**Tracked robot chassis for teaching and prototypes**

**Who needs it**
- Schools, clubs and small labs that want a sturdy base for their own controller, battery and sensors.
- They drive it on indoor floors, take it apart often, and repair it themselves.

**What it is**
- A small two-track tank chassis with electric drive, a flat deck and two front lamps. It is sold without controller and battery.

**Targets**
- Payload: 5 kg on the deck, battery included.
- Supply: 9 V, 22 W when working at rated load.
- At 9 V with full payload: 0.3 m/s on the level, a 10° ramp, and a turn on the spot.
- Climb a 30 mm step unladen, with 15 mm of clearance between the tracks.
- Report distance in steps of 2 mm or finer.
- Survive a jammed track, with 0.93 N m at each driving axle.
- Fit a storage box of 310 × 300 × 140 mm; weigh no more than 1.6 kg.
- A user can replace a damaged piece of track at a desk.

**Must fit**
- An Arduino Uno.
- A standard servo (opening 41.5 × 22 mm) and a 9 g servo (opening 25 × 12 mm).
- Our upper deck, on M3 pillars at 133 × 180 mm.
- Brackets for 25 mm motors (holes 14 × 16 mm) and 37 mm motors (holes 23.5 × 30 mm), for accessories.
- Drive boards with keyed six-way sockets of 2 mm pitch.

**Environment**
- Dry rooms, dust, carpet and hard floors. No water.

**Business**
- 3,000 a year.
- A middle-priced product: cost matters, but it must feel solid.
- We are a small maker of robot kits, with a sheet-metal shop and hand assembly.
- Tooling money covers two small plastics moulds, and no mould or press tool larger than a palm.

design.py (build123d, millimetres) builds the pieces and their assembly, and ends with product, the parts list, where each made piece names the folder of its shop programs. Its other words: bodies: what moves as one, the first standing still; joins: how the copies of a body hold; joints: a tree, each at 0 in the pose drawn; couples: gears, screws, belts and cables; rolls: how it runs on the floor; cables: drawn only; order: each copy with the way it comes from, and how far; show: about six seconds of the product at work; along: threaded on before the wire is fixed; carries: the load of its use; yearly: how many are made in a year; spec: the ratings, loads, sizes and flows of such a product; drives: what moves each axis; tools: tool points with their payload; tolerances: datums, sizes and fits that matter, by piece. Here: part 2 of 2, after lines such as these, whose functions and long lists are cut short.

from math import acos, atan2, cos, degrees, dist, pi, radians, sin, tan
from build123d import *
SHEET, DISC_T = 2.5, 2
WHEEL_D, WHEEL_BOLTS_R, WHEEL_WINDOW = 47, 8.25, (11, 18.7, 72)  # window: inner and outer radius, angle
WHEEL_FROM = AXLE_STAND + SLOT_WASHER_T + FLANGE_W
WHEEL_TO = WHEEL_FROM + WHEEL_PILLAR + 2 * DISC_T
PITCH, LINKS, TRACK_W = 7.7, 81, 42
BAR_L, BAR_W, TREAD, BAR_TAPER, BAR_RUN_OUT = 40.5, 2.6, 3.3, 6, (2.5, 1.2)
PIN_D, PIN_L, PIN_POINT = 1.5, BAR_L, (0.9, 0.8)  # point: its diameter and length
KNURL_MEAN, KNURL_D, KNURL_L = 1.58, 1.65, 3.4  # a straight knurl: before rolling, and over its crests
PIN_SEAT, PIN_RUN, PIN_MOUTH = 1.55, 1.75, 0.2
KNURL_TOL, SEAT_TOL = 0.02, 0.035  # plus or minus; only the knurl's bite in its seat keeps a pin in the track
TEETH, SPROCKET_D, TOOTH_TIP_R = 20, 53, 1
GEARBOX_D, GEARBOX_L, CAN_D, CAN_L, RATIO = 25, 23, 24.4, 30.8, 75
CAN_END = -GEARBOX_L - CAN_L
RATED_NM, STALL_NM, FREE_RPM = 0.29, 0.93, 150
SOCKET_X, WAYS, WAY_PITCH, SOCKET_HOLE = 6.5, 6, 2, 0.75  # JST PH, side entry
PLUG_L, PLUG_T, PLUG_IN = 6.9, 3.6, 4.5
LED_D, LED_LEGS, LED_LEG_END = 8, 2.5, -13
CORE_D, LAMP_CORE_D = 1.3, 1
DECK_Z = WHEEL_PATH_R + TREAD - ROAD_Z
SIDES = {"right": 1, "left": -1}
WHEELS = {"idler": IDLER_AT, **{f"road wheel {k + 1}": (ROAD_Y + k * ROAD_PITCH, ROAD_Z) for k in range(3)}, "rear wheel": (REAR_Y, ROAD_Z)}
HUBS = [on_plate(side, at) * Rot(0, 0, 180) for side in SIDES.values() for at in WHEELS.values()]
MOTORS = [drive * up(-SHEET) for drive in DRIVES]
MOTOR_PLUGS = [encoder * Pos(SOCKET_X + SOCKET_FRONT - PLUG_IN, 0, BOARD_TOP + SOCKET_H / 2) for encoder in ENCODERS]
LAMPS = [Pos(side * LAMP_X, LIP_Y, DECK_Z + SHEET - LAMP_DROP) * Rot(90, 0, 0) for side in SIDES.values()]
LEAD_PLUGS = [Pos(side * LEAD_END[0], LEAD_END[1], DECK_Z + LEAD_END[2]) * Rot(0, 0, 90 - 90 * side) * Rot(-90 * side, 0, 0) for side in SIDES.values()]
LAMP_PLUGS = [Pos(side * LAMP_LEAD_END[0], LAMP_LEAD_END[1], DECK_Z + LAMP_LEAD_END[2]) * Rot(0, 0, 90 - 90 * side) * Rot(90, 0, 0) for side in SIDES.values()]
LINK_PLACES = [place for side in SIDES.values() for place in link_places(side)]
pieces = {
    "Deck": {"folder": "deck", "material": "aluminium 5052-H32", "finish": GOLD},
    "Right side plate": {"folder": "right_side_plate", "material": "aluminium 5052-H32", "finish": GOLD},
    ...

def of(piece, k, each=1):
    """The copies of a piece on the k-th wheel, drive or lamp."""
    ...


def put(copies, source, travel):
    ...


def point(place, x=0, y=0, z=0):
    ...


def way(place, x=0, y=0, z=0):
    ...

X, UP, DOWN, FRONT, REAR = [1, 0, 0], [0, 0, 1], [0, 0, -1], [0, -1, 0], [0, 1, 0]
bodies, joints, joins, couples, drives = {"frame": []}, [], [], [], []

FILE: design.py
# The frame nuts, and the screws of axles, wheels, sprockets and motors, go in with medium threadlocker
order = [{"put": ["Deck-1"]}]

# The wheels go on each side plate while it lies free, so that a straight driver reaches the axle screws.
# These take 1.5 N m, some 2 kN, with the axle's thick part held in a collet
for k, (name, side) in enumerate(SIDES.items()):
    out, inward = [side, 0, 0], [-side, 0, 0]
    steps = [{"put": [f"{name.capitalize()} side plate-1"]}]
    for n, label in enumerate(WHEELS, k * len(WHEELS)):
        wheel = f"{name} {label}"
        discs, outers, inners, screws = of("Wheel disc", n, 2), of("Bearing outer ring", n, 2), of("Bearing inner ring", n, 2), of("Wheel screw", n, 6)
        bodies[wheel] = [*discs, *outers, *screws, *of("Wheel pillar", n, 3)]
        joints.append({"name": wheel, "type": "hinge", "on": "frame", "moves": wheel, "at": point(HUBS[n], z=(WHEEL_FROM + WHEEL_TO) / 2), "axis": X})
        joins += [[ring, disc, "press"] for ring, disc in zip(outers, discs)]
        # The wheel is built on its axle, which lines up both bearings before the outer disc is screwed tight
        order += [
            {"group": f"{wheel} outer disc", "steps": [{"put": discs[1:]}, put([outers[1], inners[1]], out, 10)]},
            {"group": wheel, "steps": [{"put": discs[:1]}, put([outers[0], inners[0]], inward, 10), put(of("Wheel pillar", n, 3), out, 10), put(screws[:3], inward, 12),
                                       put(of("Axle", n), inward, 30), put([f"@{wheel} outer disc"], out, 10), put(screws[3:], out, 12), put(of("Axle end screw", n), out, 10)]}]
        if label == "rear wheel":  # it can be set TENSION_TRAVEL along its slot, where the axle screw clamps it; drawn fixed, with the track taut
            steps += [put([washer], source, 10) for washer, source in zip(of("Slot washer", k, 2), (out, inward))]
        steps += [put([f"@{wheel}"], out, 10), put(of("Axle screw", n), inward, 14)]
    order += [{"group": f"{name} side", "steps": steps}, put([f"@{name} side"], DOWN, 20)]
order += [put(of("Frame screw", 0, 8), UP, 20), put(of("Frame nut", 0, 8), DOWN, 15)]

for k in range(2):
    front_washer, back_washer = of("Lamp washer", k, 2)
    joins.append([*of("Lamp LED", k), *of("Lamp holder", k), "press"])
    order += [put([front_washer], FRONT, 10), put(of("Lamp holder", k) + of("Lamp LED", k), FRONT, 25),
              put([back_washer], REAR, 15), put(of("Lamp nut", k), REAR, 15)]

for k, (name, side) in enumerate(SIDES.items()):
    out, inward = [side, 0, 0], [-side, 0, 0]
    sprocket, motor = f"{name} sprocket", f"{name} motor"
    (gearbox, bush, shaft, can, rotor, board, socket, magnet, cap, coupling, inner_disc, outer_disc) = (
        f"{piece}-{k + 1}" for piece in ("Gearbox", "Gearbox bush", "Output shaft", "Motor can", "Motor rotor", "Encoder board", "Encoder socket",
                                         "Encoder magnet", "Encoder cap", "Coupling", "Inner toothed disc", "Outer toothed disc"))
    screws, halls, set_screws = of("Sprocket screw", k, 6), of("Hall sensor", k, 2), of("Set screw", k, 2)
    links, pins = of("Track link", k, LINKS), of("Track pin", k, LINKS)
    bodies[sprocket] = [shaft, coupling, inner_disc, outer_disc, *screws, *set_screws, *of("Sprocket pillar", k, 3), *of("Centre screw", k)]
    bodies[motor] = [rotor, magnet]
    joints += [{"name": body, "type": "hinge", "on": "frame", "moves": body, "at": point(MOTORS[k], z=z), "axis": X} for body, z in ((sprocket, 0), (motor, CAN_END))]
    couples.append({"follows": motor, "drive": sprocket, "ratio": RATIO, "between": [rotor, shaft], "unit": True})
    drives.append({"joint": sprocket, "by": [gearbox, shaft], "rated": RATED_NM, "peak": STALL_NM, "speed": FREE_RPM * 6, "brake": False})
    joins += [[board, can, "solder"], [socket, board, "solder"], [f"Encoder fuse-{k + 1}", board, "solder"], *[[hall, board, "solder"] for hall in halls],
              [magnet, rotor, "press"], [cap, board, "snap"],
              [f"Motor plug-{k + 1}", socket, "press"]]  # the plug is held by its contacts and two detents
    order += [
        {"group": f"{name} encoder", "steps": [{"put": [board]}, put([f"Encoder fuse-{k + 1}", socket, *halls], inward, 10)]},
        {"group": f"{name} gearmotor", "steps": [{"put": [gearbox, bush, shaft, can, rotor]}, put([f"@{name} encoder"], inward, 20),
                                                 put([magnet], inward, 10)]},
        put([f"@{name} gearmotor"], inward, 16), put(of("Motor screw", k, 2), out, 12), put([cap], inward, 16), put([f"Motor plug-{k + 1}"], REAR, 10),
        # A pin through both index holes keeps the two rows of teeth in line while the screws are tightened; the sprocket is then pushed home on its shaft
        {"group": sprocket, "steps": [{"put": [coupling]}, put([inner_disc], out, 30), put(of("Sprocket pillar", k, 3), out, 10), put(screws[:3], inward, 12),
                                      put([outer_disc], out, 10), put(screws[3:], out, 12), put(of("Centre screw", k), out, 20)]},
        put([f"@{sprocket}"], out, 15), put(set_screws[:1], [0, 0, side], 8), put(set_screws[1:], FRONT, 8)]

    joins += [[pin, link, "press"] for pin, link in zip(pins, links)]
    # The chain is pinned in a jig, wrapped round the wheels and closed by its last pin; here it is pinned in place
    order += [put([link], way(place, z=1), 10) for link, place in zip(links, LINK_PLACES[k * LINKS:])]
    order.append(put(pins, out, 45))

order += [put([f"Motor plug-{k + 3}", f"Lamp plug-{k + 1}"], DOWN, 20) for k in range(2)]

# The chassis is sold without controller and battery; its leads end in keyed plugs for them.
#   Motor rail, 9 V (two 18650 cells give 7.4), 2.4 A rated and 9 A stalled: the controller's switch, which is the stop, feeds one H-bridge a motor.
#     The plugs bear 2 A for good and 4.5 A for the moments of a start. A resettable fuse on each encoder board, which holds 1.5 A and trips by 3, ends a stall within seconds.
#     Right motor: red and black of the right lead, from Motor plug-3 to Motor plug-1, then over the encoder board and its fuse to the terminals; 1.2 A, 4.5 A stalled.
#     Left motor: the same from Motor plug-4 to Motor plug-2. There are no brakes.
#   Sensor rail, 3.3 or 5 V, 10 mA a side, from the controller's regulator: white and yellow of each lead; orange and green take the two Hall signals, 150 pulses a sprocket turn each.
#   Both motor leads are alike and wired straight, way 1 to way 1: black motor -, red motor +, white sensor +, yellow ground, green Hall A, orange Hall B.
#   Lamp rail, 9 V, 20 mA a lamp, from the same switch: blue and black, from Lamp plug-1 and Lamp plug-2 to the legs of the lamps; both leads are 150 long.
CORES = ["black", "red", "white", "yellow", "green", "orange"]
LEAD_WAY = {"right": [((28, -9, -36), (1, 0, -0.6)), ((52, -24, -50), (1, -1, -0.1)), ((68, -44, -47), (0.6, -1, 0.6)), ((74, -57, -37), (0, -1, 0.6)), ((58, -66, -33), (-1, 0, 0))],
            "left": [((28, 6, -34), (1, 0.3, -0.4)), ((53, 2, -48), (1, -0.8, -0.5)), ((62, -31, -54), (0, -1, 0)), ((48, -54, -46), (-1, -0.3, 0.4))]}
LAMP_WAY = {"right": [((23, -85, -13), (-1, 0, 0)), ((2, -91, -15), (-1, -0.2, -0.3)), ((-8, -93, -24), (0, 0, -1)), ((4, -93, -32), (1, 0, 0)),
                      ((32, -89, -31), (1, 0.4, 0.1)), ((44, -76, -25), (0, 1, 0.4)), ((30, -64, -18), (-1, 0.1, 0.2))],
            "left": [((42, -80, -14), (1, 0.3, 0)), ((60, -74, -15), (1, 0.3, -0.3)), ((67, -70, -23), (0, 0.2, -1)), ((58, -71, -30), (-1, -0.5, 0)),
                     ((38, -92, -31), (-1, -0.5, 0)), ((18, -88, -29), (0, 1, 0.3)), ((21, -69, -18), (-0.5, 1, 0.3))]}
cables = []
for k, (name, side) in enumerate(SIDES.items()):
    for n, colour in enumerate(CORES):
        across = (n - (WAYS - 1) / 2) * WAY_PITCH
        loop = [["frame", [side * x, y, DECK_Z + z - 0.85 * side * across], [side * u, v, w]] for (x, y, z), (u, v, w) in LEAD_WAY[name]]
        cables.append({"d": CORE_D, "finish": f"{colour} plastic", "through": [
            ["frame", point(MOTOR_PLUGS[k], PLUG_L, across), REAR], *loop, ["frame", point(LEAD_PLUGS[k], PLUG_L, across), [-side, 0, 0]]]})
    for colour, leg in (("blue", 0.5), ("black", -0.5)):
        loop = [["frame", [side * x, y - 2 * leg, DECK_Z + z + 2 * leg], [side * u, v, w]] for (x, y, z), (u, v, w) in LAMP_WAY[name]]
        cables.append({"d": LAMP_CORE_D, "finish": f"{colour} plastic", "through": [
            ["frame", point(LAMPS[k], 0, leg * LED_LEGS, LED_LEG_END), REAR], *loop, ["frame", point(LAMP_PLUGS[k], PLUG_L, leg * WAY_PITCH), [-side, 0, 0]]]})


def driven(turns):
    """Each turn of a sprocket passes TEETH links; the tracks turn the free wheels, and carry the chassis as far."""
    run = turns * TEETH * PITCH
    return {"roll": run, **{f"{name} sprocket": 360 * turns for name in SIDES},
            **{f"{name} {label}": degrees(2 * run / WHEEL_D) for name in SIDES for label in WHEELS}}


product = {
    "name": "Tracked robot chassis",
    "yearly": 3000,
    "pieces": pieces,
    "bodies": bodies,
    "joins": joins,
    "joints": joints,
    "couples": couples,
    "drives": drives,
    "rolls": {"along": FRONT, "wheels": []},  # the wheels roll on the tracks and the tracks on the floor, so none is listed
    "order": order,
    "tolerances": {"Track link": {"features": [{"at": [BAR_L - KNURL_L / 2, 0, 0], "d": PIN_SEAT, "size": [-SEAT_TOL, SEAT_TOL]}]},
                   "Track pin": {"features": [{"at": [0, 0, PIN_L - KNURL_L / 2], "d": KNURL_D, "size": [-KNURL_TOL, KNURL_TOL]}]}},
    "cables": cables,
    "tools": [{"on": "Deck-1", "at": [0, 0, DECK_Z + SHEET], "payload_kg": 5}],
    "carries": [{"on": ["Deck-1"], "newtons": 50}],
    "show": [{"light": True, "seconds": 0.5}, {"move": driven(2), "seconds": 2.5}, {"move": driven(0), "seconds": 2.5}],
    "spec": {"grams": 1600, "size": [290, 270, None], "volts": 9, "watts": 22,
             "loads": [{"joint": f"{name} sprocket", "newton_metres": STALL_NM} for name in SIDES]},
}
